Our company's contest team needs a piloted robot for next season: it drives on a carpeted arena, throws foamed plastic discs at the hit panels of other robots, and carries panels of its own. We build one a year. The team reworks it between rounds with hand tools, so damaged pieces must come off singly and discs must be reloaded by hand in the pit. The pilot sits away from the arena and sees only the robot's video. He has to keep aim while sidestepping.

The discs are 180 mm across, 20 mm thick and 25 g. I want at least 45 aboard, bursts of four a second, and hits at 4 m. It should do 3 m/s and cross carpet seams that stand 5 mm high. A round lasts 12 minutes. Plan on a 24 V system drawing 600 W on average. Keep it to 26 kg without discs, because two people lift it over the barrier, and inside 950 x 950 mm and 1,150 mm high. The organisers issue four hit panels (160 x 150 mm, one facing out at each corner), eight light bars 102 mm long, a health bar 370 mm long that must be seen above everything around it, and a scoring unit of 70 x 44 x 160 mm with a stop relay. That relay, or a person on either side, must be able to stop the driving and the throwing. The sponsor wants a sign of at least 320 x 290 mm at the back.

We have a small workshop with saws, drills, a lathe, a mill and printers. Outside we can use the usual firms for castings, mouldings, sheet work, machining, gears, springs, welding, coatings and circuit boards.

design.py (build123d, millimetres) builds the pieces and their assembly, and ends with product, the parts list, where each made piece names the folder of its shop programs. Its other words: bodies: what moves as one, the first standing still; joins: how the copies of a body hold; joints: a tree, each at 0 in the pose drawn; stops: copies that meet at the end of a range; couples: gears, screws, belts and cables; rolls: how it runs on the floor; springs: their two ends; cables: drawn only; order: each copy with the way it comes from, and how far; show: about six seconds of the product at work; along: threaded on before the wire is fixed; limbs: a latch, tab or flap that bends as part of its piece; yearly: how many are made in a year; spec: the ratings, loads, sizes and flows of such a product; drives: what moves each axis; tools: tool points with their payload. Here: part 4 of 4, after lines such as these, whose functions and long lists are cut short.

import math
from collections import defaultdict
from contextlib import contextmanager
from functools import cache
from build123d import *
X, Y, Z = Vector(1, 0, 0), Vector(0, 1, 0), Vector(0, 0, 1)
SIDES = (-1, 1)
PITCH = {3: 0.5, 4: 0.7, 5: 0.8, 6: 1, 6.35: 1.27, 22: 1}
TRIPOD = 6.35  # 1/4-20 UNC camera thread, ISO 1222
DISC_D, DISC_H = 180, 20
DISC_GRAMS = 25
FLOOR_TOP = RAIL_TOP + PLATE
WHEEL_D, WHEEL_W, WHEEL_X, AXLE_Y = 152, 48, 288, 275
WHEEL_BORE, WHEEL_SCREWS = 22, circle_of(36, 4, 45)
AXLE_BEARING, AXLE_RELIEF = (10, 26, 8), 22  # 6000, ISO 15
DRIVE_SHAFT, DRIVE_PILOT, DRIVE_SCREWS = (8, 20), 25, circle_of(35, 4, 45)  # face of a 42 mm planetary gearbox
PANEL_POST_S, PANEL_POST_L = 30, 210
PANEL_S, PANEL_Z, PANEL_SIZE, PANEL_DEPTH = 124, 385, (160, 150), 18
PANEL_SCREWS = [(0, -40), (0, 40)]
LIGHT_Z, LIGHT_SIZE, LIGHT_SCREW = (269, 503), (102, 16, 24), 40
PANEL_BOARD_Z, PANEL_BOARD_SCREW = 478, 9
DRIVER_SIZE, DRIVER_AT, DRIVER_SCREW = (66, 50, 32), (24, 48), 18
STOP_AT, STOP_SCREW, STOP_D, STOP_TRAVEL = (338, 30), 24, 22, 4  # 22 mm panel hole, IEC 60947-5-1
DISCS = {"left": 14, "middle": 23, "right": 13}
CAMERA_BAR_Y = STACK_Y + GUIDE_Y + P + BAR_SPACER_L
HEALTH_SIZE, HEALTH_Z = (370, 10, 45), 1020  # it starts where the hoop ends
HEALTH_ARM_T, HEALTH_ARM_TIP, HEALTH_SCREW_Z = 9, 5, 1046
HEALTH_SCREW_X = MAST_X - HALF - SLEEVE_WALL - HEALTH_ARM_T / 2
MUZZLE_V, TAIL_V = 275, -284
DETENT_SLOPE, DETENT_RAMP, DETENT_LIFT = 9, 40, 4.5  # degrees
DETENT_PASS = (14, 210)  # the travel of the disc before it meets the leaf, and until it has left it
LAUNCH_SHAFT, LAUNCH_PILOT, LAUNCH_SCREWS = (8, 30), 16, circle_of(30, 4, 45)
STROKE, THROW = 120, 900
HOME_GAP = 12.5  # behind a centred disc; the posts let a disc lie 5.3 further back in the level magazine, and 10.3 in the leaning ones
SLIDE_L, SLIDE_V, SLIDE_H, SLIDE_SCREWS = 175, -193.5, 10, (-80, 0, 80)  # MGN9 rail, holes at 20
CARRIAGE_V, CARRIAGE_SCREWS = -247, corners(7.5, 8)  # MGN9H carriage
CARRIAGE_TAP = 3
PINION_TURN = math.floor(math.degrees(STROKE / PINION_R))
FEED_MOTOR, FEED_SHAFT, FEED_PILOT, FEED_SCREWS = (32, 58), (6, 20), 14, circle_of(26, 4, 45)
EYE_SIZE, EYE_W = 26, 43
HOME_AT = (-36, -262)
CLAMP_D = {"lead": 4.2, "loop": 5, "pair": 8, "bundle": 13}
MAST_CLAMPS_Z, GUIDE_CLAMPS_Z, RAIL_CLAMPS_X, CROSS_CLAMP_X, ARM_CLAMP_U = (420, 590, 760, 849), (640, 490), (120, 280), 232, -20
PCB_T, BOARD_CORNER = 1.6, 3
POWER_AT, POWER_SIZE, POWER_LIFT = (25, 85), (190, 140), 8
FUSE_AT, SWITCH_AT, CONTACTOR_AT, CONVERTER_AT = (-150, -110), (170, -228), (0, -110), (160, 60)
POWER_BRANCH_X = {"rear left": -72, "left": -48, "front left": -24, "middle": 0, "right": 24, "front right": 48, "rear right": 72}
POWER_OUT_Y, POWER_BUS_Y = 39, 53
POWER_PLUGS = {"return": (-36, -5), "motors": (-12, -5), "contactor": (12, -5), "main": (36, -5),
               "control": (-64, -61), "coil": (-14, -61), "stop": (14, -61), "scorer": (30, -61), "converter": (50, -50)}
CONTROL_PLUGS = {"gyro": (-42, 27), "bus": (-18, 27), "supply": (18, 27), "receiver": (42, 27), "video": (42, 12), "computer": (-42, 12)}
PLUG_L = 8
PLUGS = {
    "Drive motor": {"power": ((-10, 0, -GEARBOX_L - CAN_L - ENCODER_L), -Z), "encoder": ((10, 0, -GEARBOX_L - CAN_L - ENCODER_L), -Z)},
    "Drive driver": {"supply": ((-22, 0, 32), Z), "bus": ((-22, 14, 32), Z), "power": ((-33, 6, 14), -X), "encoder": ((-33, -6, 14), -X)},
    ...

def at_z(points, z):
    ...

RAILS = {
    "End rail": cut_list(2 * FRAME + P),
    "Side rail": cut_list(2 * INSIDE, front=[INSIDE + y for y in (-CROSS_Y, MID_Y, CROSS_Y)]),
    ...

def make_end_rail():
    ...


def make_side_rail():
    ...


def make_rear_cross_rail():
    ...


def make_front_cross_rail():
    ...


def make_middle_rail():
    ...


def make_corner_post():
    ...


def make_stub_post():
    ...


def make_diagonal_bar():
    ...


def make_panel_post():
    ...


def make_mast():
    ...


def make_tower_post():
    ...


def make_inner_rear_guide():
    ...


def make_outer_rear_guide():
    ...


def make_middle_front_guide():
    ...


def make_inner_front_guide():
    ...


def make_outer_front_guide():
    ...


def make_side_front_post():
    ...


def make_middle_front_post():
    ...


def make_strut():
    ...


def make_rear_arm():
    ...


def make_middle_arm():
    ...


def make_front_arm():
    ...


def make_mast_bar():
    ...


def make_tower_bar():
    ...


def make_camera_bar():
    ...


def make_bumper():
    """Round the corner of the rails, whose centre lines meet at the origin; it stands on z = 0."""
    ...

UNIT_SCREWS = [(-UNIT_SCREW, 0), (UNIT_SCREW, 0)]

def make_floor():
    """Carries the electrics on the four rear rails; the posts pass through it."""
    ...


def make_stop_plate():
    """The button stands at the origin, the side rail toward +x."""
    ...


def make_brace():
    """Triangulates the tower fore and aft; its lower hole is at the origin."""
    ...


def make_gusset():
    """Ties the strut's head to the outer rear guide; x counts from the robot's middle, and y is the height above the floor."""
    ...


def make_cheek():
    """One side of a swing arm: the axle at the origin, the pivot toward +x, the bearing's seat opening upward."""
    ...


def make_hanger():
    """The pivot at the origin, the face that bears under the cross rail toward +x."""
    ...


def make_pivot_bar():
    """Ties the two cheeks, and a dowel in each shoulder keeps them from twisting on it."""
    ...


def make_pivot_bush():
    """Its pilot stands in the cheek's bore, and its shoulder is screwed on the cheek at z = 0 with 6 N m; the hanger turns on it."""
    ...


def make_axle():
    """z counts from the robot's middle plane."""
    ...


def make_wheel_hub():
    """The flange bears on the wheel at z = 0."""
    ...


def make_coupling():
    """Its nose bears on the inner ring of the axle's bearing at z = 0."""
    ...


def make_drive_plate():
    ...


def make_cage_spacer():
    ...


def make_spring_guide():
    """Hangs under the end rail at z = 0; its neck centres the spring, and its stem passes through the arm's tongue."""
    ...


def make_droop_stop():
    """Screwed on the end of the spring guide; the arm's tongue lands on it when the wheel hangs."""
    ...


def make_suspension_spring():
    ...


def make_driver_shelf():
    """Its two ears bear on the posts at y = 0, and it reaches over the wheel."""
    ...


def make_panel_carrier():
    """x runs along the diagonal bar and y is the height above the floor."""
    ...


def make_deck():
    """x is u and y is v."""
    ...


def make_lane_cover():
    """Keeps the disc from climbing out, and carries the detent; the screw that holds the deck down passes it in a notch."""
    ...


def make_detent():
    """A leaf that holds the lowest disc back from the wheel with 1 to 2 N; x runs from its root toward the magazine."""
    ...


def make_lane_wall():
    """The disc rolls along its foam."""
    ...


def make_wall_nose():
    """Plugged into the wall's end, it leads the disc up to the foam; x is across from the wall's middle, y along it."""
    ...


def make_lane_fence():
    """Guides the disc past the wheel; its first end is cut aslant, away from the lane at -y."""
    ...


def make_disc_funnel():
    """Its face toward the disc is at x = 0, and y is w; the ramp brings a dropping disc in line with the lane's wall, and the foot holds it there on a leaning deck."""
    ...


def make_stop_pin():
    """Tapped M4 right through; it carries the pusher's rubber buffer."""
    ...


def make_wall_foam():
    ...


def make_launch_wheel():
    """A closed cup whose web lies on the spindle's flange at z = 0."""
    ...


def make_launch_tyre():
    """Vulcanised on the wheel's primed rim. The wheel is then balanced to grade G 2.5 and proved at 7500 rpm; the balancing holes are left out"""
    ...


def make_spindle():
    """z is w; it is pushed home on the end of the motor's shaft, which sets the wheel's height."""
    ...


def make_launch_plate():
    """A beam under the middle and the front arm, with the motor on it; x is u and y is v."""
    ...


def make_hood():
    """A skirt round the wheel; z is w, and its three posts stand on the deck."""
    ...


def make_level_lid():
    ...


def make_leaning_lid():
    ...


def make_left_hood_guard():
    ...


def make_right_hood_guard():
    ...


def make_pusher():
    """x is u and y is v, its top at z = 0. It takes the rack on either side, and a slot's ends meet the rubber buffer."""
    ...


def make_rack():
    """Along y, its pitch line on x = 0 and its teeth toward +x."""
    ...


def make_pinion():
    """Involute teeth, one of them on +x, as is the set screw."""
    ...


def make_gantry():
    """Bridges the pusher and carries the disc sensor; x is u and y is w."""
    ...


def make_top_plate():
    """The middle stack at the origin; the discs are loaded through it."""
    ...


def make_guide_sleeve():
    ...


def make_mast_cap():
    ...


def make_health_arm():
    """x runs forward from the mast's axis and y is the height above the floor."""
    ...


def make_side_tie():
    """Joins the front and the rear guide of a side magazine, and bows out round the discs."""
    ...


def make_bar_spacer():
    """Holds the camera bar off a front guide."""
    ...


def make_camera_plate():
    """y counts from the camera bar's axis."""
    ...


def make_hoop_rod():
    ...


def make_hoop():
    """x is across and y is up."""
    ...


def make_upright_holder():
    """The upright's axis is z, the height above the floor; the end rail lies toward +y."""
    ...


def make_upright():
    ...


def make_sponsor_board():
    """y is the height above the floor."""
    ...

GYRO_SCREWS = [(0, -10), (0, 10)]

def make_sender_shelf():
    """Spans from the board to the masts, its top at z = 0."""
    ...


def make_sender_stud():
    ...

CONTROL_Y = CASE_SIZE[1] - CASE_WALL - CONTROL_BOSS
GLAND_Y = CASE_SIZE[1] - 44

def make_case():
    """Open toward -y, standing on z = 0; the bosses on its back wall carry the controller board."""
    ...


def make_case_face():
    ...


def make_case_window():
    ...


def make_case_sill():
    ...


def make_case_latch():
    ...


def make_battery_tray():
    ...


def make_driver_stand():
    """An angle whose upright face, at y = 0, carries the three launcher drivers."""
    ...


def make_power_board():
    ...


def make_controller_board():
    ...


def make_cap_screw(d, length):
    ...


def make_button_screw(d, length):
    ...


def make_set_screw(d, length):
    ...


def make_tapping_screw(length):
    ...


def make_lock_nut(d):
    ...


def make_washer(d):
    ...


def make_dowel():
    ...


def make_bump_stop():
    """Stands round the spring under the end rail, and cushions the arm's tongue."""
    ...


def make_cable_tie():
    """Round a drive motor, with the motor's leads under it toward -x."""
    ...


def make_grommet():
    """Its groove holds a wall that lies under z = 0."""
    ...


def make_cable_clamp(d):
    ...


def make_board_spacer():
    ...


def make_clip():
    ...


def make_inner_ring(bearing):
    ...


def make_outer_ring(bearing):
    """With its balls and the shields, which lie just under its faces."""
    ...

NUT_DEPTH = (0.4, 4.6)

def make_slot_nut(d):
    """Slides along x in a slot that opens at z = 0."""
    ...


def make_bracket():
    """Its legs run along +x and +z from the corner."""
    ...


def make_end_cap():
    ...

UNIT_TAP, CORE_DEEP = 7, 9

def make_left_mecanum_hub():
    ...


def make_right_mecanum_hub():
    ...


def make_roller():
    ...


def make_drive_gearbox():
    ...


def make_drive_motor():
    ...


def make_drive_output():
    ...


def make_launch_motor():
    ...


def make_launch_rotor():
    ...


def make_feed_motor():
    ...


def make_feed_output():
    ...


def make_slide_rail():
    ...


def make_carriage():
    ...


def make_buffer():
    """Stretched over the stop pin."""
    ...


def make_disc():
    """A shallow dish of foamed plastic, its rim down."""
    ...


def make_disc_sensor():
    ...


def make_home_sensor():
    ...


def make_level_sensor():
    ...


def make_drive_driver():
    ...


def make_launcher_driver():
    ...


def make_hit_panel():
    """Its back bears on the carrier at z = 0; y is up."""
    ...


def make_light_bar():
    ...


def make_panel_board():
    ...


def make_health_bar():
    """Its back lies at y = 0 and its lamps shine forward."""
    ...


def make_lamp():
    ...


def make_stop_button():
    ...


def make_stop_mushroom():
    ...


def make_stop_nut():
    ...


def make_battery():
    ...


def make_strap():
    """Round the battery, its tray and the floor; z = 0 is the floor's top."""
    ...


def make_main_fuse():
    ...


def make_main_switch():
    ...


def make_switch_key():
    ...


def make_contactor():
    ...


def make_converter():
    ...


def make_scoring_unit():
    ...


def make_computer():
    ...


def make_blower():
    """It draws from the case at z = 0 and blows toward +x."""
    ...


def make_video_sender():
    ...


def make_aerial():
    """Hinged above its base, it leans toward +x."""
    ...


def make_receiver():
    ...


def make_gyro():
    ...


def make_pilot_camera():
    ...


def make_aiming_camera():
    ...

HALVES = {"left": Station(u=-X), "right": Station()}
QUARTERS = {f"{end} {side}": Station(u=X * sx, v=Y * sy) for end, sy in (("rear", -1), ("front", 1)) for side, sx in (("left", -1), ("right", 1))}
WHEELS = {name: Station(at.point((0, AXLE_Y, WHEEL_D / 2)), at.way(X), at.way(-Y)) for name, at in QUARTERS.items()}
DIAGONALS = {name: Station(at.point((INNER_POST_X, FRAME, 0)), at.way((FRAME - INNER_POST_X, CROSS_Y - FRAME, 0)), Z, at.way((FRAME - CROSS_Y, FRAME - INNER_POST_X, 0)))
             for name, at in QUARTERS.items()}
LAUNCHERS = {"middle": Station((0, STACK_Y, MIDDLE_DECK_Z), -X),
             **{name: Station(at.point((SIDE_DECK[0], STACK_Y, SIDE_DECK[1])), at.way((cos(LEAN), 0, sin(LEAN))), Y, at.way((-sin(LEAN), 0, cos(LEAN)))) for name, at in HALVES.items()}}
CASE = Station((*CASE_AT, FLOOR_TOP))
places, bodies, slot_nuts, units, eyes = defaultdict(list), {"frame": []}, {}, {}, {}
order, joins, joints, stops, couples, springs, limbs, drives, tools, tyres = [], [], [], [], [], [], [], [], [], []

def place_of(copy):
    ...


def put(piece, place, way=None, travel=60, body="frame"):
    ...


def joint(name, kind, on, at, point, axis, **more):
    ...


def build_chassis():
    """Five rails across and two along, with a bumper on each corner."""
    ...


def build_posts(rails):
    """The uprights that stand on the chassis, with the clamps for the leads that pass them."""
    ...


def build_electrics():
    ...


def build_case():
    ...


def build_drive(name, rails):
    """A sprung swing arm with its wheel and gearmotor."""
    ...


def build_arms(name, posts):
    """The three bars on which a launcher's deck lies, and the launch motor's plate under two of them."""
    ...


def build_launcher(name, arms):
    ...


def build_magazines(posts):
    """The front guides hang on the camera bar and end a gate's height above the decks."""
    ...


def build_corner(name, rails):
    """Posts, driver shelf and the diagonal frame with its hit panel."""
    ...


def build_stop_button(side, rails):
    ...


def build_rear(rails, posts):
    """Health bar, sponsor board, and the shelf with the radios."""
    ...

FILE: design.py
def load_discs(name):
    """The lowest disc lies in the lane; the others stand on it."""
    at, shot = LAUNCHERS[name], f"{name} disc"
    rise, stack = DISC_H / at.way(Z).Z, []
    for k in range(DISCS[name]):
        stack.append(put("Disc", Pos(0, 0, k * rise) * at.place((0, 0, 0)), Z, 620 - k * rise, "frame" if k else shot))
    joins.extend([upper, lower, "rests"] for lower, upper in zip(stack[1:], stack[2:]))
    joint(shot, "slide", "frame", at, (0, 0, DISC_H / 2), Y, range=[0, THROW], comes_out=True, after={f"{name} detent": DETENT_LIFT})
    tools.append({"on": f"Deck-{list(LAUNCHERS).index(name) + 1}", "at": at.point((0, MUZZLE_V, DISC_H / 2)), "payload_kg": DISCS[name] * DISC_GRAMS / 1000})


def build():
    rails = build_chassis()
    build_electrics()
    build_case()
    posts = build_posts(rails)
    for name in WHEELS:
        build_drive(name, rails)
    for name in LAUNCHERS:
        build_launcher(name, build_arms(name, posts))
    build_magazines(posts)
    for name in QUARTERS:
        build_corner(name, rails)
    for side in HALVES:
        build_stop_button(side, rails)
    build_rear(rails, posts)
    for name in LAUNCHERS:
        load_discs(name)


build()


# ---------------------------------------------------------------- wiring

RED_LEAD, BLACK_LEAD, YELLOW_LEAD = "#b01818 rubber", "black rubber", "#d6b820 rubber"
POLE, CLAMP_RUN = 2.5, 22  # from a plug's middle to its poles, and from a clamp's middle to the next corner of a route


def plug(copy, key="lead", reach=None):
    """Where a lead leaves a unit: its body, the plug's back, the way out, how far it runs straight, and the way its poles lie."""
    root, way = PLUGS[copy.rpartition("-")[0]][key]
    at = Plane(place_of(copy))
    turned = lambda direction: at.from_local_coords(direction) - at.origin
    body = next(name for name, members in bodies.items() if copy in members)
    return body, at.from_local_coords(Vector(root) + way * PLUG_L), turned(way), reach, turned(Y if abs(way.X) else X)


def socket(board, spot, reach):
    at = Plane(place_of(units[board]))
    return "frame", at.from_local_coords(Vector(*spot, PCB_T)), at.z_dir, reach, at.x_dir


def power(key, reach=45, offset=0):
    spot = POWER_PLUGS.get(key) or (POWER_BRANCH_X[key], POWER_OUT_Y)
    return socket("Power board", (spot[0] + offset, spot[1]), reach)


def bus(name, reach):
    return socket("Power board", (POWER_BRANCH_X[name], POWER_BUS_Y), reach)


def control(key, past=0):
    return socket("Controller board", CONTROL_PLUGS[key], CONTROL_Y - PCB_T - GLAND_Y + past)


def above_case(x, z=290, past=0):
    return CASE.point((x, GLAND_Y - past, z - FLOOR_TOP))


def clamped(name, way, spot=(0, 0), run=CLAMP_RUN):
    """The two corners that take a route straight through a clamp's loop, at a spot of its section."""
    middle, along = eyes[name].from_local_coords((spot[0], 0, spot[1])), eyes[name].y_dir
    return [middle + along * side * math.copysign(run, along.dot(way)) for side in SIDES]


def lead(d, finish, start, *route, riding=1):
    """A lead from plug to plug past the corners of its route, each of which is eased into a wide bend; the last ones ride with the far plug."""
    *between, end = route
    stub = lambda body, point, way, reach, across: point + way * (reach or 4.5 * d)
    line = [start[1], stub(*start), *map(Vector, between), stub(*end), end[1]]
    legs = [b - a for a, b in zip(line, line[1:])]
    room = [leg.length - 1 if k in (0, len(legs) - 1) else leg.length / 2 for k, leg in enumerate(legs)]
    through = [[start[0], line[0], start[2]]]
    for k in range(1, len(legs)):
        ease = min(room[k - 1], room[k], 60)
        for way, side in ((legs[k - 1].normalized(), -1), (legs[k].normalized(), 1)):
            point = line[k] + way * side * ease
            if min((point - through[-1][1]).length, (point - line[-1]).length) > 3:
                through.append([end[0] if k >= len(legs) - riding else "frame", point, way])
    return {"d": d, "finish": finish, "through": [*through, [end[0], line[-1], -end[2]]]}


def pair(d, start, *route, riding=1):
    """A red and a black lead side by side, from one two-pole plug to another."""
    *between, end = route
    leads = []
    for side, finish in ((1, RED_LEAD), (-1, BLACK_LEAD)):
        ends = [(body, point + across * side * min(POLE, d * 0.6), way, reach, across) for body, point, way, reach, across in (start, end)]
        leads.append(lead(d, finish, ends[0], *[Vector(point) + Vector(0.5, 0.3, 0.5) * side * d for point in between], ends[1], riding=riding))
    return leads

def supply_leads():
    battery, fuse, switch, contactor, converter = (units[name] for name in ("Battery", "Main fuse", "Main switch", "Contactor", "Converter"))
    left, right = units["left", "stop"], units["right", "stop"]
    level = eyes["left", "main"].origin
    over_board = level.Z - FLOOR_TOP - POWER_LIFT - PCB_T
    under_rail = lambda side, way, spot: [point for x in RAIL_CLAMPS_X[::1 if way.dot(HALVES[side].way(X)) > 0 else -1] for point in clamped((side, "stop", x), way, (spot, 0), 35)]
    through_floor = lambda x: [(x, 0, 172), (x, 0, 102)]
    return [
        lead(8, RED_LEAD, plug(battery, "plus", 12), plug(fuse, "in", 12)),
        lead(8, RED_LEAD, plug(fuse, "out"), (FUSE_AT[0], -38, level.Z), (FUSE_AT[0], level.Y, level.Z), (160, level.Y, level.Z), plug(switch, "in", 34)),
        lead(8, RED_LEAD, plug(switch, "out", 48), (180, -150, 245), (70, -150, 245), *clamped(("right", "board"), Y, run=40), power("main", over_board)),
        lead(8, RED_LEAD, power("contactor", 112), plug(contactor, "in", 62)),
        lead(8, RED_LEAD, plug(contactor, "out", 62), power("motors", 112)),
        lead(8, BLACK_LEAD, plug(battery, "minus", 32), *clamped(("left", "board"), Y, run=44), power("return", over_board)),
        *pair(2, power("coil", 30), (5, -50, 172), plug(contactor, "coil")),
        *pair(2.5, power("converter"), (160, -5, 188), plug(converter, "in", 27)),
        *pair(2.5, plug(converter, "out", 18), (160, 116, 225), (44, 20, 275), (44, -200, 290), above_case(CONTROL_PLUGS["supply"][0]), control("supply")),
        lead(5, BLACK_LEAD, power("control"), (-32, -60, 250), (-20, -200, 295), above_case(CONTROL_PLUGS["bus"][0], 295), control("bus")),
        lead(3.5, BLACK_LEAD, power("scorer", 32), (150, -10, 180), plug(units["Scoring unit"], "supply")),
        lead(2.5, RED_LEAD, power("stop", 30, -1.25), *through_floor(30), *under_rail("left", -X, 1.25), plug(left, "out", 14)),
        lead(2.5, RED_LEAD, plug(left, "in", 20), *under_rail("left", X, -1.25), *under_rail("right", X, -1.25), plug(right, "in", 20)),
        lead(2.5, RED_LEAD, plug(right, "out", 14), *under_rail("right", -X, 1.25), *through_floor(42)[::-1], power("stop", 30, 1.25)),
    ]


def drive_leads(name):
    at, wheel, driver, motor = QUARTERS[name], WHEELS[name], units[name, "driver"], units[name, "motor"]
    run = [at.point((215, -105, 195)), at.point((245, 90, 180))] if name.startswith("rear") else []
    along = [*run, *clamped((name, "drive"), at.way(Y), run=40)]
    tied = lambda *spot: clamped((name, "motor"), wheel.way(-X), spot, 30)
    return [
        *pair(3.5, power(name, 50), *along, at.point((215, 272, 235)), plug(driver, "supply", 24)),
        lead(3, YELLOW_LEAD, bus(name, 60), *[point + Vector(-2.8, 0, 2.8) for point in along], at.point((215, 264, 245)), plug(driver, "bus", 34)),
        *pair(3, plug(driver, "power", 13), wheel.point((200, -52, 30)), wheel.point((198, -52, -26)), *tied(0, 0), wheel.point((44, -34, -26)), plug(motor, "power", 17), riding=4),
        lead(3, BLACK_LEAD, plug(driver, "encoder", 12), wheel.point((200, -44, 12)), *tied(1.5, -4.2 * wheel.hand), wheel.point((48, -32, 18)), plug(motor, "encoder", 13), riding=4),
    ]


def launcher_leads(name):
    at, driver, half = LAUNCHERS[name], units[name, "driver"], HALVES.get(name)
    height = place_of(driver).position.Z
    down = lambda x, y: (x, y, height + 45)
    tail = lambda *spot: clamped((name, "tail"), Y, spot)

    def across(*spot):
        """The way from under the launcher to the drivers."""
        if name == "right":
            start, end = clamped("launcher", -X, spot, 50)
            return [start, (-90, end.Y, end.Z)]
        return [] if half else [Vector(10, 0, 335) + Y * spot[1], Vector(-120, -5, 290) + Y * spot[1]]

    if half:
        launch = [half.point((378, 0, 440)), *clamped((name, "launch"), half.way(-X)), *across(-2.9, 0), down(-127, -14)]
        feed = [at.point((-10, -150, -60)), *tail(-2, 0), *across(3.6, 0)]
    else:
        launch, feed = [(-200, 110, 262), (-200, -14, 240)], [(-110, -60, 270)]
    leads = [
        *pair(3.5, power(name, 92), (-50, 60, max(height + 10, 235)), (-76, -4, height + 10), plug(driver, "supply", 18)),
        lead(3, YELLOW_LEAD, bus(name, 100), (-60, 70, max(height + 20, 243)), plug(driver, "bus", 14)),
        lead(7, BLACK_LEAD, plug(units[name, "launch"], reach=26), *launch, plug(driver, "launch", 24)),
        lead(4, BLACK_LEAD, plug(units[name, "feed"], reach=20), *feed, down(-147, -12), plug(driver, "feed", 22)),
        lead(2.5, BLACK_LEAD, plug(units[name, "home"], reach=22), at.point((HOME_AT[0], TAIL_V - 15, -42)), *tail(1.5, 1.6), *across(1.3, 4.3), down(-167, -10), plug(driver, "sensors", 20)),
        lead(2.5, BLACK_LEAD, plug(units[name, "eye"], reach=104), at.point((0, TAIL_V - 18, -46)), *tail(1.5, -1.6), *across(1.3, -4.3), down(-171, -14), plug(driver, "sensors", 24)),
    ]
    if half:
        leads.append(lead(2.5, BLACK_LEAD, plug(units[name, "level"]), half.point((96, -28, 600)), half.point((96, -28, 400)), *across(-2, 4.8), down(-163, -8), plug(driver, "sensors", 18)))
    return leads


def scoring_leads(name):
    at, frame, board = QUARTERS[name], DIAGONALS[name], units[name, "board"]
    end, side = name.split()
    gap = PANEL_POST_S + 22
    trunk = [frame.point((PANEL_POST_S + 10, 440, -36)), *clamped((name, "panel"), -Z)]
    if end == "rear":
        trunk += [at.point((232, 300, 262)), at.point((180, 280, 262)), at.point((172, 262, 335))]
    else:
        trunk += [*clamped((name, "trunk"), -Y), at.point((225, 60, 325))]
    if side == "left":
        spot = (1.9 if end == "rear" else -1.9, 0)
        trunk += [clamped(("left", "trunk"), X, spot, 70)[0], clamped(("right", "trunk"), X, spot, 40)[1]]
    return [
        lead(3.5, BLACK_LEAD, plug(board, "trunk", 30), *trunk, plug(units["Scoring unit"], name, 30)),
        *pair(1.5, plug(units[name, "upper"], reach=PANEL_S - gap - 57), frame.point((gap, LIGHT_Z[1], -22)), plug(board, "upper", 18)),
        *pair(1.5, plug(units[name, "lower"], reach=PANEL_S - gap - 57), frame.point((gap, LIGHT_Z[0], -16)), frame.point((PANEL_S, 330, -16)), plug(board, "lower", 16)),
        *pair(1.5, plug(units[name, "panel"], reach=22), plug(board, "panel", 16)),
    ]


def signal_leads():
    computer, sender, receiver = units["Computer"], units["Video sender"], units["Receiver"]
    gland = lambda key, z=300, past=0: above_case(CONTROL_PLUGS[key][0], z, past)

    def past_stacks(spot):
        """The cameras' leads go down the front of a guide and back under the decks, clear of the discs."""
        guide = [point for z in GUIDE_CLAMPS_Z for point in clamped(("video", z), -Z, (spot, 0))]
        return [(70 - spot, CAMERA_BAR_Y + 22, 690), *guide, (125 - spot, 146, 440), (125 - spot, 120, 320), *clamped("video", -Y, (spot, 0), 30)]

    return [
        lead(4, BLACK_LEAD, plug(units["Health bar"], reach=26), (66, -204, 1044), (110, -204, 989), clamped(("health", MAST_CLAMPS_Z[-1]), -Z, run=70)[0], clamped(("health", MAST_CLAMPS_Z[0]), -Z, run=60)[1], plug(units["Scoring unit"], "health", 36)),
        lead(3.5, BLACK_LEAD, control("computer", 10), plug(computer, "control", 30)),
        *pair(1.5, plug(units["Blower"], reach=26), above_case(70, 279), above_case(70, 205), plug(computer, "blower", 26)),
        lead(3, BLACK_LEAD, control("gyro"), gland("gyro"), (-55, -280, 600), (-58, -280, 690), plug(units["Gyro"], reach=14)),
        lead(3, BLACK_LEAD, control("receiver", -4), gland("receiver", 300, -4), (56, -275, 600), (56, -275, 725), plug(receiver, "supply", 16)),
        lead(3, BLACK_LEAD, control("receiver"), gland("receiver", 330), (178, -335, 480), (186, -335, 690), (160, -335, 742), plug(receiver, "data", 27)),
        lead(3, BLACK_LEAD, control("video", 4), gland("video", 300, 4), (20, -285, 600), (20, -285, 672), (66, -310, 700), plug(sender, "supply", 26)),
        lead(4, BLACK_LEAD, plug(units["pilot"]), (68, CAMERA_BAR_Y + 26, 783), *past_stacks(2), (56, -130, 284), (56, -204, 296), *[point for z in MAST_CLAMPS_Z[:2] for point in clamped(("pilot", z), Z)],
             (62, -232, 645), (62, -270, 704), plug(sender, "video", 20)),
        lead(4, BLACK_LEAD, plug(units["aiming"], reach=48), (73, CAMERA_BAR_Y + 26, 794), *past_stacks(-2), (-40, -210, 305), above_case(-70, 310), above_case(-70, 215), plug(computer, "camera", 22)),
    ]


# Supply rails, all:
#   battery rail, 22.2 V (25.2 V full), 125 A fuse: battery, main fuse, main switch, power board; 16 mm2 silicone leads on M6 terminals, the return straight to the board
#   motor rail, behind the contactor: 68 A at rated load and 122 A with every driver at its limit; seven fused branches on XT60 plugs, each a red and a black lead of 2.5 mm2,
#   with the CAN pair and the enable line in a yellow sleeve beside them
#     four drive drivers, limited to 14 A (6.5 N m) behind 20 A fuses: each has a motor pair and an encoder lead to its gear motor
#     three launcher drivers, limited to 19 A (0.7 N m) and 3 A behind 25 A fuses: launch motor with encoder, feed motor with encoder, and the home, disc and level sensors
#     the rail is charged through 4.7 ohms before the contactor closes; a diode returns braking current to the battery while that is open, and a suppressor clamps what is left
#   logic rails, tapped ahead of the contactor: a 5 A fuse and an XT30 for the converter, a 3 A fuse for the scoring unit and the stop circuit
#   12 V rail, 5 A, from the converter through the controller board, on 10 A plugs: computer (which feeds the blower and the aiming camera), video sender (which feeds the pilot camera)
#   5 V rail, 1 A, made on the controller board: receiver and gyro
#   stop circuit: logic rail, left stop button, right stop button, the scoring unit's relay, and a relay that holds itself; behind it lie the contactor's coil and the enable line.
#     Any of the three cuts the motor rail and drops the enable line, on which all seven drivers short their motors and so brake wheels and launch wheels; there are no other brakes.
#     The controller sees it, and nothing starts again until the loop is whole and the pilot arms the robot anew; feeds and launch wheels then still wait until he orders a throw
#   single black cables are sheathed, and hold the supply pair and the signal cores of what they reach
#   the scoring unit feeds the health bar and the four panel boards, and each of those its hit panel and two light bars
cables = [*supply_leads(), *signal_leads(),
          *[cable for name in QUARTERS for cable in (*drive_leads(name), *scoring_leads(name))],
          *[cable for name in LAUNCHERS for cable in launcher_leads(name)]]


# ---------------------------------------------------------------- the pieces' materials, and what is bought

def made(name, material, finish):
    return {name: {"folder": name.lower().replace(" ", "_"), "material": material, "finish": finish}}


def bought(name, sold_as, finish, grams, material=None, threads=(), **more):
    return {name: {"bought": sold_as, "finish": finish, "grams": grams, **({"material": material} if material else {}), **({"threads": list(threads)} if threads else {}), **more}}


def tapped_at(points, way, d, depth=UNIT_TAP, male=False):
    return [{"male": male, "d": d, "pitch": PITCH[d], "from": Vector(point), "to": Vector(point) + way * depth} for point in points]


STANDARDS = {"Cap screw": "ISO4762", "Button screw": "ISO7380", "Set screw": "ISO4026", "Tapping screw": "TAPPING", "Lock nut": "ISO10511", "Washer": "ISO7089", "Dowel": "ISO2338"}
SILVER, BLACK, WHITE, RED = "aluminium", "#17171b plastic", "#f0efea plastic", "#d8231c plastic"
PROFILE_ALLOY, BAR_ALLOY, SHEET_ALLOY = "aluminium 6063-T6", "aluminium 6061-T6", "aluminium 5052-H32"
DRIVE_UNIT = "planetary gear motor 42 mm, 24 V 150 W, 19:1, 470 rpm, with magnetic encoder"
LAUNCH_UNIT = "brushless motor 50 mm, 24 V 250 W, 6000 rpm, with encoder; shaft 8 x 30 in two ball bearings, for 150 N of side load"
FEED_UNIT = "planetary gear motor 32 mm, 24 V 20 W, 36:1, 330 rpm, with encoder"
WHEEL_UNIT = "mecanum wheel 152 x 48, 12 rubber rollers, left or right hand"
STOP_UNIT = "latching emergency stop switch 22 mm, 1 NC, 24 V 5 A"
SWITCH_UNIT = "battery isolator switch 48 V 150 A"
SENDER_UNIT = "5 GHz HDMI video transmitter 12 V 10 W with four aerials"
HEALTH_UNIT = "contest health indicator, LED bar 12 V 5 W"
LEVEL_UNIT = "diffuse optical sensor 5 V with indicator"
SLIDE_UNIT = "ball rail MGN9 x 175 with MGN9H carriage"

pieces = {}
for kind, material, finish in (
        (list(RAILS), PROFILE_ALLOY, SILVER),
        (["Upright", "Lane wall", "Lane fence"], PROFILE_ALLOY, SILVER),
        (["Cheek", "Hanger", "Pivot bar", "Wheel hub", "Cage spacer", "Spring guide", "Droop stop", "Brace", "Stop pin", "Launch wheel", "Launch plate", "Hoop rod", "Sender stud"], BAR_ALLOY, SILVER),
        (["Coupling", "Spindle", "Pinion"], "aluminium 7075-T6", SILVER),
        (["Stop plate", "Drive plate", "Driver shelf", "Panel carrier", "Gusset", "Top plate", "Camera plate", "Sender shelf", "Case face", "Driver stand", "Left hood guard", "Right hood guard"], SHEET_ALLOY, SILVER),
        (["Deck"], SHEET_ALLOY, "black anodised aluminium"),
        (["Axle"], "steel C45", "blackened steel"),
        (["Pivot bush"], "brass C360", "brass"),
        (["Suspension spring"], "spring steel", "blackened steel"),
        (["Detent"], "stainless spring steel 301", "stainless steel"),
        (["Launch tyre"], "rubber NR", "#3b3b3e rubber"),
        (["Pusher", "Rack"], "acetal (POM)", WHITE),
        (["Floor", "Sponsor board"], "ABS", WHITE),
        (["Lane cover", "Level lid", "Leaning lid", "Case window"], "PC", "clear"),
        (["Wall foam"], "foam", "black rubber"),
        (["Bumper", "Side tie", "Upright holder", "Mast cap", "Hoop", "Case sill", "Case latch"], "PETG", WHITE),
        (["Guide sleeve", "Gantry", "Disc funnel", "Wall nose", "Health arm", "Case", "Battery tray"], "PETG", BLACK),
        (["Hood"], "PETG", "clear"),
        (["Power board", "Controller board"], "FR4", "#1f7a3d plastic"),
        (["Bar spacer"], BAR_ALLOY, SILVER)):
    for name in kind:
        pieces |= made(name, material, finish)
for name in places:
    family, _, size = name.rpartition(" ")
    if family in STANDARDS:
        pieces[name] = {"bought": f"{STANDARDS[family]} {size}", "finish": "blackened steel" if "screw" in family and family != "Tapping screw" else "zinc steel"}
pieces |= {f"Bearing 6000 {which} ring": {"bought": "BEARING 6000"} for which in ("inner", "outer")}
pieces["Detent"]["flexible"] = True
pieces["Axle clip"] = {"bought": "DIN6799 8"}
for entry in (
        *[bought(f"Slot nut M{d}", f"spring-ball sliding nut M{d}, 12 wide, slot 6", "zinc steel", 2.4, "steel", tapped_at([(0, 0, -NUT_DEPTH[0])], -Z, d, NUT_DEPTH[1] - NUT_DEPTH[0])) for d in (4, 5)],
        *[bought(f"Tripod screw 6.35x{length}", f"socket cap screw 1/4-20 UNC x {length} mm", "zinc steel", 3 + length // 5, "steel", tapped_at([(0, 0, 0)], -Z, TRIPOD, length, True)) for length in (8, 22)],
        bought("Corner bracket", "die-cast corner bracket 30 x 30 for 20 mm profile", SILVER, 11, "aluminium"),
        bought("Red cap", "end cap for 20 mm profile, red", RED, 2, "PA6"),
        bought("Black cap", "end cap for 20 mm profile, black", BLACK, 2, "PA6"),
        bought("Board spacer", "nylon spacer 6 x 3.2 x 8", WHITE, 0.2, "PA6"),
        *[bought(f"Mecanum hub {hand}", WHEEL_UNIT, SILVER, 310, "aluminium", tapped_at(at_z(WHEEL_SCREWS, -WHEEL_W / 2), Z, 4, 12)) for hand in ("left", "right")],
        bought("Mecanum roller", WHEEL_UNIT, "black rubber", 17, "rubber"),
        bought("Drive gearbox", DRIVE_UNIT, "blackened steel", 220, "steel", tapped_at(at_z(DRIVE_SCREWS, 0), -Z, 4)),
        bought("Drive motor", DRIVE_UNIT, "#8d908c paint", 350, "steel"),
        bought("Drive output", DRIVE_UNIT, "steel", 35, "steel"),
        bought("Launch motor", LAUNCH_UNIT, SILVER, 200, "aluminium", tapped_at(at_z(LAUNCH_SCREWS, 0), -Z, 4)),
        bought("Launch rotor", LAUNCH_UNIT, "steel", 100, "steel"),
        bought("Feed motor", FEED_UNIT, "zinc steel", 150, "steel", tapped_at(at_z(FEED_SCREWS, 0), -Z, 3)),
        bought("Feed output", FEED_UNIT, "steel", 10, "steel"),
        bought("Slide rail", SLIDE_UNIT, "stainless steel", 62, "stainless steel"),
        bought("Slide carriage", SLIDE_UNIT, "stainless steel", 26, "stainless steel", tapped_at(at_z(CARRIAGE_SCREWS, SLIDE_H), -Z, 3, CARRIAGE_TAP)),
        bought("Buffer", "rubber sleeve 8 x 12 x 16, 70 Shore A", "black rubber", 1.2, "rubber"),
        bought("Bump stop", "hollow rubber buffer 20 x 14 x 15, 70 Shore A", "black rubber", 2.8, "rubber"),
        bought("Cable tie", "nylon cable tie 3.6 x 200", BLACK, 0.8, "PA6", flexible=True),
        bought("Grommet", "rubber grommet 14 for an 18 hole", "black rubber", 1, "rubber"),
        *[bought(f"Cable clamp {d:.0f}", f"nylon P-clip {d:.0f} for M4", BLACK, grams, "PA6") for d, grams in zip(CLAMP_D.values(), (0.5, 0.6, 0.8, 1.2))],
        bought("Disc", "contest disc 180 x 20, foamed plastic", "#f4f1ee plastic", DISC_GRAMS, "PP", prop=True),
        bought("Disc sensor", "time-of-flight distance sensor 5 V", WHITE, 14, "ABS", [*tapped_at([(-EYE_SIZE / 2, 0, 0)], X, 3), *tapped_at([(EYE_SIZE / 2, 0, 0)], -X, 3)]),
        bought("Home sensor", "reflective optical home switch 5 V", BLACK, 3, "ABS", tapped_at([(0, 0, 0)], Z, 3)),
        bought("Level sensor", LEVEL_UNIT, BLACK, 6, "ABS"),
        bought("Level lamp", LEVEL_UNIT, "#6f7dff plastic", 0.2, "PC"),
        bought("Drive driver", "motor driver 24 V 20 A with CAN, encoder input and an enable input that brakes when it is low", BLACK, 75, "aluminium", tapped_at([(0, side * DRIVER_SCREW) for side in SIDES], Z, 3)),
        bought("Launcher driver", "two-channel motor driver 24 V, brushless 20 A and brushed 5 A, with CAN, sensor inputs and an enable input that brakes when it is low", "#3f6fc4 paint", 65, "aluminium", tapped_at(UNIT_SCREWS, Z, 3)),
        bought("Hit panel", "contest hit panel with impact sensor 5 V", "#2b2230 plastic", 120, "ABS", tapped_at(PANEL_SCREWS, Z, 4)),
        bought("Light bar", "contest LED light bar, red, 12 V 1 W", "#ff3a28 plastic", 16, "PC", tapped_at([(side * LIGHT_SCREW, 0) for side in SIDES], Z, 3)),
        bought("Panel board", "contest hit panel interface module 12 V", "#2d7a3a plastic", 14, "FR4", tapped_at([(side * PANEL_BOARD_SCREW, 0) for side in SIDES], Z, 3, 5.6)),
        bought("Health bar", HEALTH_UNIT, "#171d22 plastic", 130, "ABS", tapped_at([(side * HEALTH_SCREW_X, 0, HEALTH_SCREW_Z - HEALTH_Z) for side in SIDES], Y, 4)),
        bought("Health lamp", HEALTH_UNIT, "#ff3a28 plastic", 0.2, "PC"),
        bought("Scoring unit", "contest scoring unit 24 V 15 W with radio and stop relay 24 V 2 A", WHITE, 230, "ABS", tapped_at(UNIT_SCREWS, Z, 4)),
        bought("Stop button", STOP_UNIT, "#e6cf1c plastic", 22, "PA6", tapped_at([(0, 0, 0)], -Z, STOP_D, 14, True)),
        bought("Stop mushroom", STOP_UNIT, RED, 8, "PA6"),
        bought("Stop nut", "ring nut M22 x 1", BLACK, 2, "PA6", tapped_at([(0, 0, 0)], Z, STOP_D, 6)),
        bought("Battery", "lithium polymer pack 6S 22.2 V 7 Ah 25 C with 150 A protection board, thermistor and 150 A plugs", "#5d5f63 plastic", 900, "PVC"),
        bought("Battery strap", "hook-and-loop strap 20 x 300", "black fabric", 7, "fabric", flexible=True),
        bought("Main fuse", "MIDI fuse 125 A 32 V in a covered holder", BLACK, 40, "PA6", tapped_at(UNIT_SCREWS, Z, 4)),
        bought("Main switch", SWITCH_UNIT, BLACK, 100, "PA6", tapped_at(UNIT_SCREWS, Z, 4)),
        bought("Switch key", SWITCH_UNIT, RED, 8, "PA6"),
        bought("Contactor", "DC contactor 150 A, coil 24 V 3 W", BLACK, 190, "PA6", tapped_at(UNIT_SCREWS, Z, 4)),
        bought("Converter", "DC-DC converter 24 V to 12 V 5 A", SILVER, 70, "aluminium", tapped_at(UNIT_SCREWS, Z, 4)),
        bought("Computer", "single-board computer in a finned case, 12 V 15 W", "#35383c paint", 140, "aluminium", tapped_at(UNIT_SCREWS, Z, 3)),
        bought("Blower", "radial fan 92 x 32, 12 V 3 W", BLACK, 100, "PBT-GF30"),
        bought("Video sender", SENDER_UNIT, BLACK, 230, "aluminium", tapped_at([(0, 0, 0)], Z, TRIPOD)),
        bought("Sender lamp", SENDER_UNIT, "#ff3a28 plastic", 0.2, "PC"),
        bought("Aerial", SENDER_UNIT, BLACK, 9, "ABS"),
        bought("Receiver", "920 MHz control receiver 5 V 1 W", BLACK, 55, "ABS", tapped_at(UNIT_SCREWS, Z, 3)),
        bought("Gyro", "inertial sensor module 5 V", BLACK, 12, "ABS", tapped_at(GYRO_SCREWS, Z, 3)),
        bought("Pilot camera", "HDMI camera 12 V 3 W with wide lens", BLACK, 90, "aluminium", tapped_at([(0, 0, 0)], Z, TRIPOD)),
        bought("Aiming camera", "USB depth camera 5 V 3 W", SILVER, 72, "aluminium", tapped_at([(0, 0, 0)], Z, TRIPOD))):
    pieces |= entry


def tidy(steps):
    """The order without empty steps; a length of profile that takes no nuts needs no bench."""
    out, single = [], {}
    for entry in steps:
        if "group" in entry:
            inner = tidy(entry["steps"])
            if len(inner) == 1:
                single["@" + entry["group"]] = inner[0]["put"]
            else:
                out.append({**entry, "steps": inner})
        elif entry["put"]:
            out.append({**entry, "put": single.get(entry["put"][0], entry["put"])})
    return out


def spin(turns):
    return {f"{name} launch wheel": 720 * turns for name in LAUNCHERS}


def shot(name, beat):
    """The pusher slides the lowest disc under the detent to the wheel, which throws it while the pusher goes back."""
    pinion, disc, detent = (f"{name} {which}" for which in ("pinion", "disc", "detent"))
    meets, leaves = DETENT_PASS
    return [{"move": {pinion: PINION_TURN * (HOME_GAP + meets) / STROKE, disc: meets, detent: DETENT_LIFT, **spin(beat + 0.25)}, "seconds": 0.15, "steady": True},
            {"move": {pinion: PINION_TURN, disc: STROKE - HOME_GAP, **spin(beat + 1)}, "seconds": 0.45, "steady": True},
            {"move": {disc: leaves, **spin(beat + 1.25)}, "seconds": 0.15, "steady": True},
            {"move": {pinion: 0, disc: THROW, detent: 0, **spin(beat + 2)}, "seconds": 0.45, "steady": True}]


def copies(name, piece):
    return [place * piece for place in places[name]]


if __name__ == "__main__":
    assembly = Compound(children=[
        *copies("Side rail", make_side_rail()),  # Side rail
        *copies("Rear cross rail", make_rear_cross_rail()),  # Rear cross rail
        *copies("Middle rail", make_middle_rail()),  # Middle rail
        *copies("Front cross rail", make_front_cross_rail()),  # Front cross rail
        *copies("End rail", make_end_rail()),  # End rail
        *copies("Bumper", make_bumper()),  # Bumper
        *copies("Floor", make_floor()),  # Floor
        *copies("Power board", make_power_board()),  # Power board
        *copies("Driver stand", make_driver_stand()),  # Driver stand
        *copies("Battery tray", make_battery_tray()),  # Battery tray
        *copies("Case", make_case()),  # Case
        *copies("Controller board", make_controller_board()),  # Controller board
        *copies("Case face", make_case_face()),  # Case face
        *copies("Case window", make_case_window()),  # Case window
        *copies("Case sill", make_case_sill()),  # Case sill
        *copies("Case latch", make_case_latch()),  # Case latch
        *copies("Mast", make_mast()),  # Mast
        *copies("Tower post", make_tower_post()),  # Tower post
        *copies("Side front post", make_side_front_post()),  # Side front post
        *copies("Strut", make_strut()),  # Strut
        *copies("Brace", make_brace()),  # Brace
        *copies("Middle front post", make_middle_front_post()),  # Middle front post
        *copies("Axle", make_axle()),  # Axle
        *copies("Wheel hub", make_wheel_hub()),  # Wheel hub
        *copies("Cheek", make_cheek()),  # Cheek
        *copies("Pivot bar", make_pivot_bar()),  # Pivot bar
        *copies("Coupling", make_coupling()),  # Coupling
        *copies("Cage spacer", make_cage_spacer()),  # Cage spacer
        *copies("Drive plate", make_drive_plate()),  # Drive plate
        *copies("Hanger", make_hanger()),  # Hanger
        *copies("Pivot bush", make_pivot_bush()),  # Pivot bush
        *copies("Suspension spring", make_suspension_spring()),  # Suspension spring
        *copies("Spring guide", make_spring_guide()),  # Spring guide
        *copies("Droop stop", make_droop_stop()),  # Droop stop
        *copies("Mast bar", make_mast_bar()),  # Mast bar
        *copies("Tower bar", make_tower_bar()),  # Tower bar
        *copies("Front arm", make_front_arm()),  # Front arm
        *copies("Deck", make_deck()),  # Deck
        *copies("Stop pin", make_stop_pin()),  # Stop pin
        *copies("Pinion", make_pinion()),  # Pinion
        *copies("Rack", make_rack()),  # Rack
        *copies("Pusher", make_pusher()),  # Pusher
        *copies("Gantry", make_gantry()),  # Gantry
        *copies("Launch plate", make_launch_plate()),  # Launch plate
        *copies("Spindle", make_spindle()),  # Spindle
        *copies("Launch wheel", make_launch_wheel()),  # Launch wheel
        *copies("Launch tyre", make_launch_tyre()),  # Launch tyre
        *copies("Hood", make_hood()),  # Hood
        *copies("Level lid", make_level_lid()),  # Level lid
        *copies("Leaning lid", make_leaning_lid()),  # Leaning lid
        *copies("Left hood guard", make_left_hood_guard()),  # Left hood guard
        *copies("Right hood guard", make_right_hood_guard()),  # Right hood guard
        *copies("Lane wall", make_lane_wall()),  # Lane wall
        *copies("Wall nose", make_wall_nose()),  # Wall nose
        *copies("Wall foam", make_wall_foam()),  # Wall foam
        *copies("Lane fence", make_lane_fence()),  # Lane fence
        *copies("Disc funnel", make_disc_funnel()),  # Disc funnel
        *copies("Lane cover", make_lane_cover()),  # Lane cover
        *copies("Detent", make_detent()),  # Detent
        *copies("Middle arm", make_middle_arm()),  # Middle arm
        *copies("Inner rear guide", make_inner_rear_guide()),  # Inner rear guide
        *copies("Outer rear guide", make_outer_rear_guide()),  # Outer rear guide
        *copies("Gusset", make_gusset()),  # Gusset
        *copies("Rear arm", make_rear_arm()),  # Rear arm
        *copies("Camera bar", make_camera_bar()),  # Camera bar
        *copies("Bar spacer", make_bar_spacer()),  # Bar spacer
        *copies("Middle front guide", make_middle_front_guide()),  # Middle front guide
        *copies("Guide sleeve", make_guide_sleeve()),  # Guide sleeve
        *copies("Inner front guide", make_inner_front_guide()),  # Inner front guide
        *copies("Outer front guide", make_outer_front_guide()),  # Outer front guide
        *copies("Side tie", make_side_tie()),  # Side tie
        *copies("Hoop rod", make_hoop_rod()),  # Hoop rod
        *copies("Camera plate", make_camera_plate()),  # Camera plate
        *copies("Top plate", make_top_plate()),  # Top plate
        *copies("Hoop", make_hoop()),  # Hoop
        *copies("Corner post", make_corner_post()),  # Corner post
        *copies("Stub post", make_stub_post()),  # Stub post
        *copies("Driver shelf", make_driver_shelf()),  # Driver shelf
        *copies("Diagonal bar", make_diagonal_bar()),  # Diagonal bar
        *copies("Panel post", make_panel_post()),  # Panel post
        *copies("Panel carrier", make_panel_carrier()),  # Panel carrier
        *copies("Stop plate", make_stop_plate()),  # Stop plate
        *copies("Mast cap", make_mast_cap()),  # Mast cap
        *copies("Health arm", make_health_arm()),  # Health arm
        *copies("Sender shelf", make_sender_shelf()),  # Sender shelf
        *copies("Sender stud", make_sender_stud()),  # Sender stud
        *copies("Sponsor board", make_sponsor_board()),  # Sponsor board
        *copies("Upright holder", make_upright_holder()),  # Upright holder
        *copies("Upright", make_upright()),  # Upright
        *copies("Corner bracket", make_bracket()),  # Corner bracket
        *copies("Main fuse", make_main_fuse()),  # Main fuse
        *copies("Contactor", make_contactor()),  # Contactor
        *copies("Converter", make_converter()),  # Converter
        *copies("Scoring unit", make_scoring_unit()),  # Scoring unit
        *copies("Main switch", make_main_switch()),  # Main switch
        *copies("Switch key", make_switch_key()),  # Switch key
        *copies("Board spacer", make_board_spacer()),  # Board spacer
        *copies("Launcher driver", make_launcher_driver()),  # Launcher driver
        *copies("Battery", make_battery()),  # Battery
        *copies("Battery strap", make_strap()),  # Battery strap
        *copies("Grommet", make_grommet()),  # Grommet
        *copies("Blower", make_blower()),  # Blower
        *copies("Computer", make_computer()),  # Computer
        *copies("Cable clamp 13", make_cable_clamp(CLAMP_D["bundle"])),  # Cable clamp 13
        *copies("Cable clamp 8", make_cable_clamp(CLAMP_D["pair"])),  # Cable clamp 8
        *copies("Cable clamp 5", make_cable_clamp(CLAMP_D["loop"])),  # Cable clamp 5
        *copies("Cable clamp 4", make_cable_clamp(CLAMP_D["lead"])),  # Cable clamp 4
        *copies("Cable tie", make_cable_tie()),  # Cable tie
        *copies("Bump stop", make_bump_stop()),  # Bump stop
        *copies("Mecanum hub right", make_right_mecanum_hub()),  # Mecanum hub right
        *copies("Mecanum roller", make_roller()),  # Mecanum roller
        *copies("Bearing 6000 outer ring", make_outer_ring(AXLE_BEARING)),  # Bearing 6000 outer ring
        *copies("Bearing 6000 inner ring", make_inner_ring(AXLE_BEARING)),  # Bearing 6000 inner ring
        *copies("Axle clip", make_clip()),  # Axle clip
        *copies("Drive gearbox", make_drive_gearbox()),  # Drive gearbox
        *copies("Drive motor", make_drive_motor()),  # Drive motor
        *copies("Drive output", make_drive_output()),  # Drive output
        *copies("Mecanum hub left", make_left_mecanum_hub()),  # Mecanum hub left
        *copies("Slide rail", make_slide_rail()),  # Slide rail
        *copies("Slide carriage", make_carriage()),  # Slide carriage
        *copies("Buffer", make_buffer()),  # Buffer
        *copies("Home sensor", make_home_sensor()),  # Home sensor
        *copies("Feed motor", make_feed_motor()),  # Feed motor
        *copies("Feed output", make_feed_output()),  # Feed output
        *copies("Disc sensor", make_disc_sensor()),  # Disc sensor
        *copies("Launch motor", make_launch_motor()),  # Launch motor
        *copies("Launch rotor", make_launch_rotor()),  # Launch rotor
        *copies("Level sensor", make_level_sensor()),  # Level sensor
        *copies("Level lamp", make_lamp()),  # Level lamp
        *copies("Pilot camera", make_pilot_camera()),  # Pilot camera
        *copies("Aiming camera", make_aiming_camera()),  # Aiming camera
        *copies("Red cap", make_end_cap()),  # Red cap
        *copies("Drive driver", make_drive_driver()),  # Drive driver
        *copies("Black cap", make_end_cap()),  # Black cap
        *copies("Hit panel", make_hit_panel()),  # Hit panel
        *copies("Light bar", make_light_bar()),  # Light bar
        *copies("Panel board", make_panel_board()),  # Panel board
        *copies("Stop button", make_stop_button()),  # Stop button
        *copies("Stop mushroom", make_stop_mushroom()),  # Stop mushroom
        *copies("Stop nut", make_stop_nut()),  # Stop nut

        *copies("Health bar", make_health_bar()),  # Health bar
        *copies("Health lamp", make_lamp()),  # Health lamp
        *copies("Video sender", make_video_sender()),  # Video sender
        *copies("Aerial", make_aerial()),  # Aerial
        *copies("Sender lamp", make_lamp()),  # Sender lamp
        *copies("Receiver", make_receiver()),  # Receiver
        *copies("Gyro", make_gyro()),  # Gyro
        *copies("Disc", make_disc()),  # Disc
        *copies("Button screw M3x6", make_button_screw(3, 6)),  # Button screw M3x6
        *copies("Button screw M3x8", make_button_screw(3, 8)),  # Button screw M3x8
        *copies("Button screw M3x10", make_button_screw(3, 10)),  # Button screw M3x10
        *copies("Button screw M4x6", make_button_screw(4, 6)),  # Button screw M4x6
        *copies("Button screw M4x8", make_button_screw(4, 8)),  # Button screw M4x8
        *copies("Button screw M4x10", make_button_screw(4, 10)),  # Button screw M4x10
        *copies("Button screw M4x12", make_button_screw(4, 12)),  # Button screw M4x12
        *copies("Button screw M4x35", make_button_screw(4, 35)),  # Button screw M4x35
        *copies("Button screw M4x40", make_button_screw(4, 40)),  # Button screw M4x40
        *copies("Button screw M4x45", make_button_screw(4, 45)),  # Button screw M4x45
        *copies("Button screw M5x8", make_button_screw(5, 8)),  # Button screw M5x8
        *copies("Button screw M5x10", make_button_screw(5, 10)),  # Button screw M5x10
        *copies("Button screw M5x12", make_button_screw(5, 12)),  # Button screw M5x12
        *copies("Button screw M5x16", make_button_screw(5, 16)),  # Button screw M5x16
        *copies("Button screw M5x20", make_button_screw(5, 20)),  # Button screw M5x20
        *copies("Button screw M5x25", make_button_screw(5, 25)),  # Button screw M5x25
        *copies("Button screw M6x30", make_button_screw(6, 30)),  # Button screw M6x30
        *copies("Cap screw M3x6", make_cap_screw(3, 6)),  # Cap screw M3x6
        *copies("Cap screw M3x10", make_cap_screw(3, 10)),  # Cap screw M3x10
        *copies("Cap screw M3x16", make_cap_screw(3, 16)),  # Cap screw M3x16
        *copies("Cap screw M3x20", make_cap_screw(3, 20)),  # Cap screw M3x20
        *copies("Cap screw M4x10", make_cap_screw(4, 10)),  # Cap screw M4x10
        *copies("Cap screw M4x14", make_cap_screw(4, 14)),  # Cap screw M4x14
        *copies("Cap screw M4x16", make_cap_screw(4, 16)),  # Cap screw M4x16
        *copies("Cap screw M4x50", make_cap_screw(4, 50)),  # Cap screw M4x50
        *copies("Cap screw M5x18", make_cap_screw(5, 18)),  # Cap screw M5x18
        *copies("Cap screw M5x20", make_cap_screw(5, 20)),  # Cap screw M5x20
        *copies("Cap screw M5x25", make_cap_screw(5, 25)),  # Cap screw M5x25
        *copies("Cap screw M5x35", make_cap_screw(5, 35)),  # Cap screw M5x35
        *copies("Cap screw M5x55", make_cap_screw(5, 55)),  # Cap screw M5x55
        *copies("Dowel 3x12", make_dowel()),  # Dowel 3x12
        *copies("Lock nut M3", make_lock_nut(3)),  # Lock nut M3
        *copies("Lock nut M4", make_lock_nut(4)),  # Lock nut M4
        *copies("Lock nut M5", make_lock_nut(5)),  # Lock nut M5
        *copies("Set screw M4x5", make_set_screw(4, 5)),  # Set screw M4x5
        *copies("Set screw M5x6", make_set_screw(5, 6)),  # Set screw M5x6
        *copies("Set screw M6x8", make_set_screw(6, 8)),  # Set screw M6x8
        *copies("Slot nut M4", make_slot_nut(4)),  # Slot nut M4
        *copies("Slot nut M5", make_slot_nut(5)),  # Slot nut M5
        *copies("Tapping screw 2.9x9.5", make_tapping_screw(9.5)),  # Tapping screw 2.9x9.5
        *copies("Tapping screw 2.9x16", make_tapping_screw(16)),  # Tapping screw 2.9x16
        *copies("Tripod screw 6.35x8", make_cap_screw(TRIPOD, 8)),  # Tripod screw 6.35x8
        *copies("Tripod screw 6.35x22", make_cap_screw(TRIPOD, 22)),  # Tripod screw 6.35x22
        *copies("Washer M4", make_washer(4)),  # Washer M4
        *copies("Washer M5", make_washer(5)),  # Washer M5
    ])

product = {
    "name": "Disc-throwing contest robot",
    "yearly": 1,
    "pieces": pieces,
    "bodies": bodies,
    "joins": joins,
    "joints": joints,
    "stops": stops,
    "couples": couples,
    "springs": springs,
    "limbs": limbs,
    "drives": drives,
    "tools": tools,
    "rolls": {"along": Y, "wheels": tyres},
    "cables": cables,
    "order": tidy(order),
    "show": [
        {"move": {"roll": 500, **spin(1)}, "seconds": 1.5},
        {"move": {"roll": 250, **spin(2)}, "seconds": 0.9},
        *[move for k, name in enumerate(LAUNCHERS) for move in shot(name, 2 + 2 * k)],
    ],
    "spec": {
        "grams": 26000,
        "volts": 24,
        "watts": 600,  # the mean over a round
        "run_hours": 0.2,  # a round lasts 12 minutes
        "work": [{"drive": f"{name} pinion", "by": "motor", "out": f"{name} pusher", "travel": STROKE - 1, "newtons": 20, "rated": 400} for name in LAUNCHERS],
    },
}
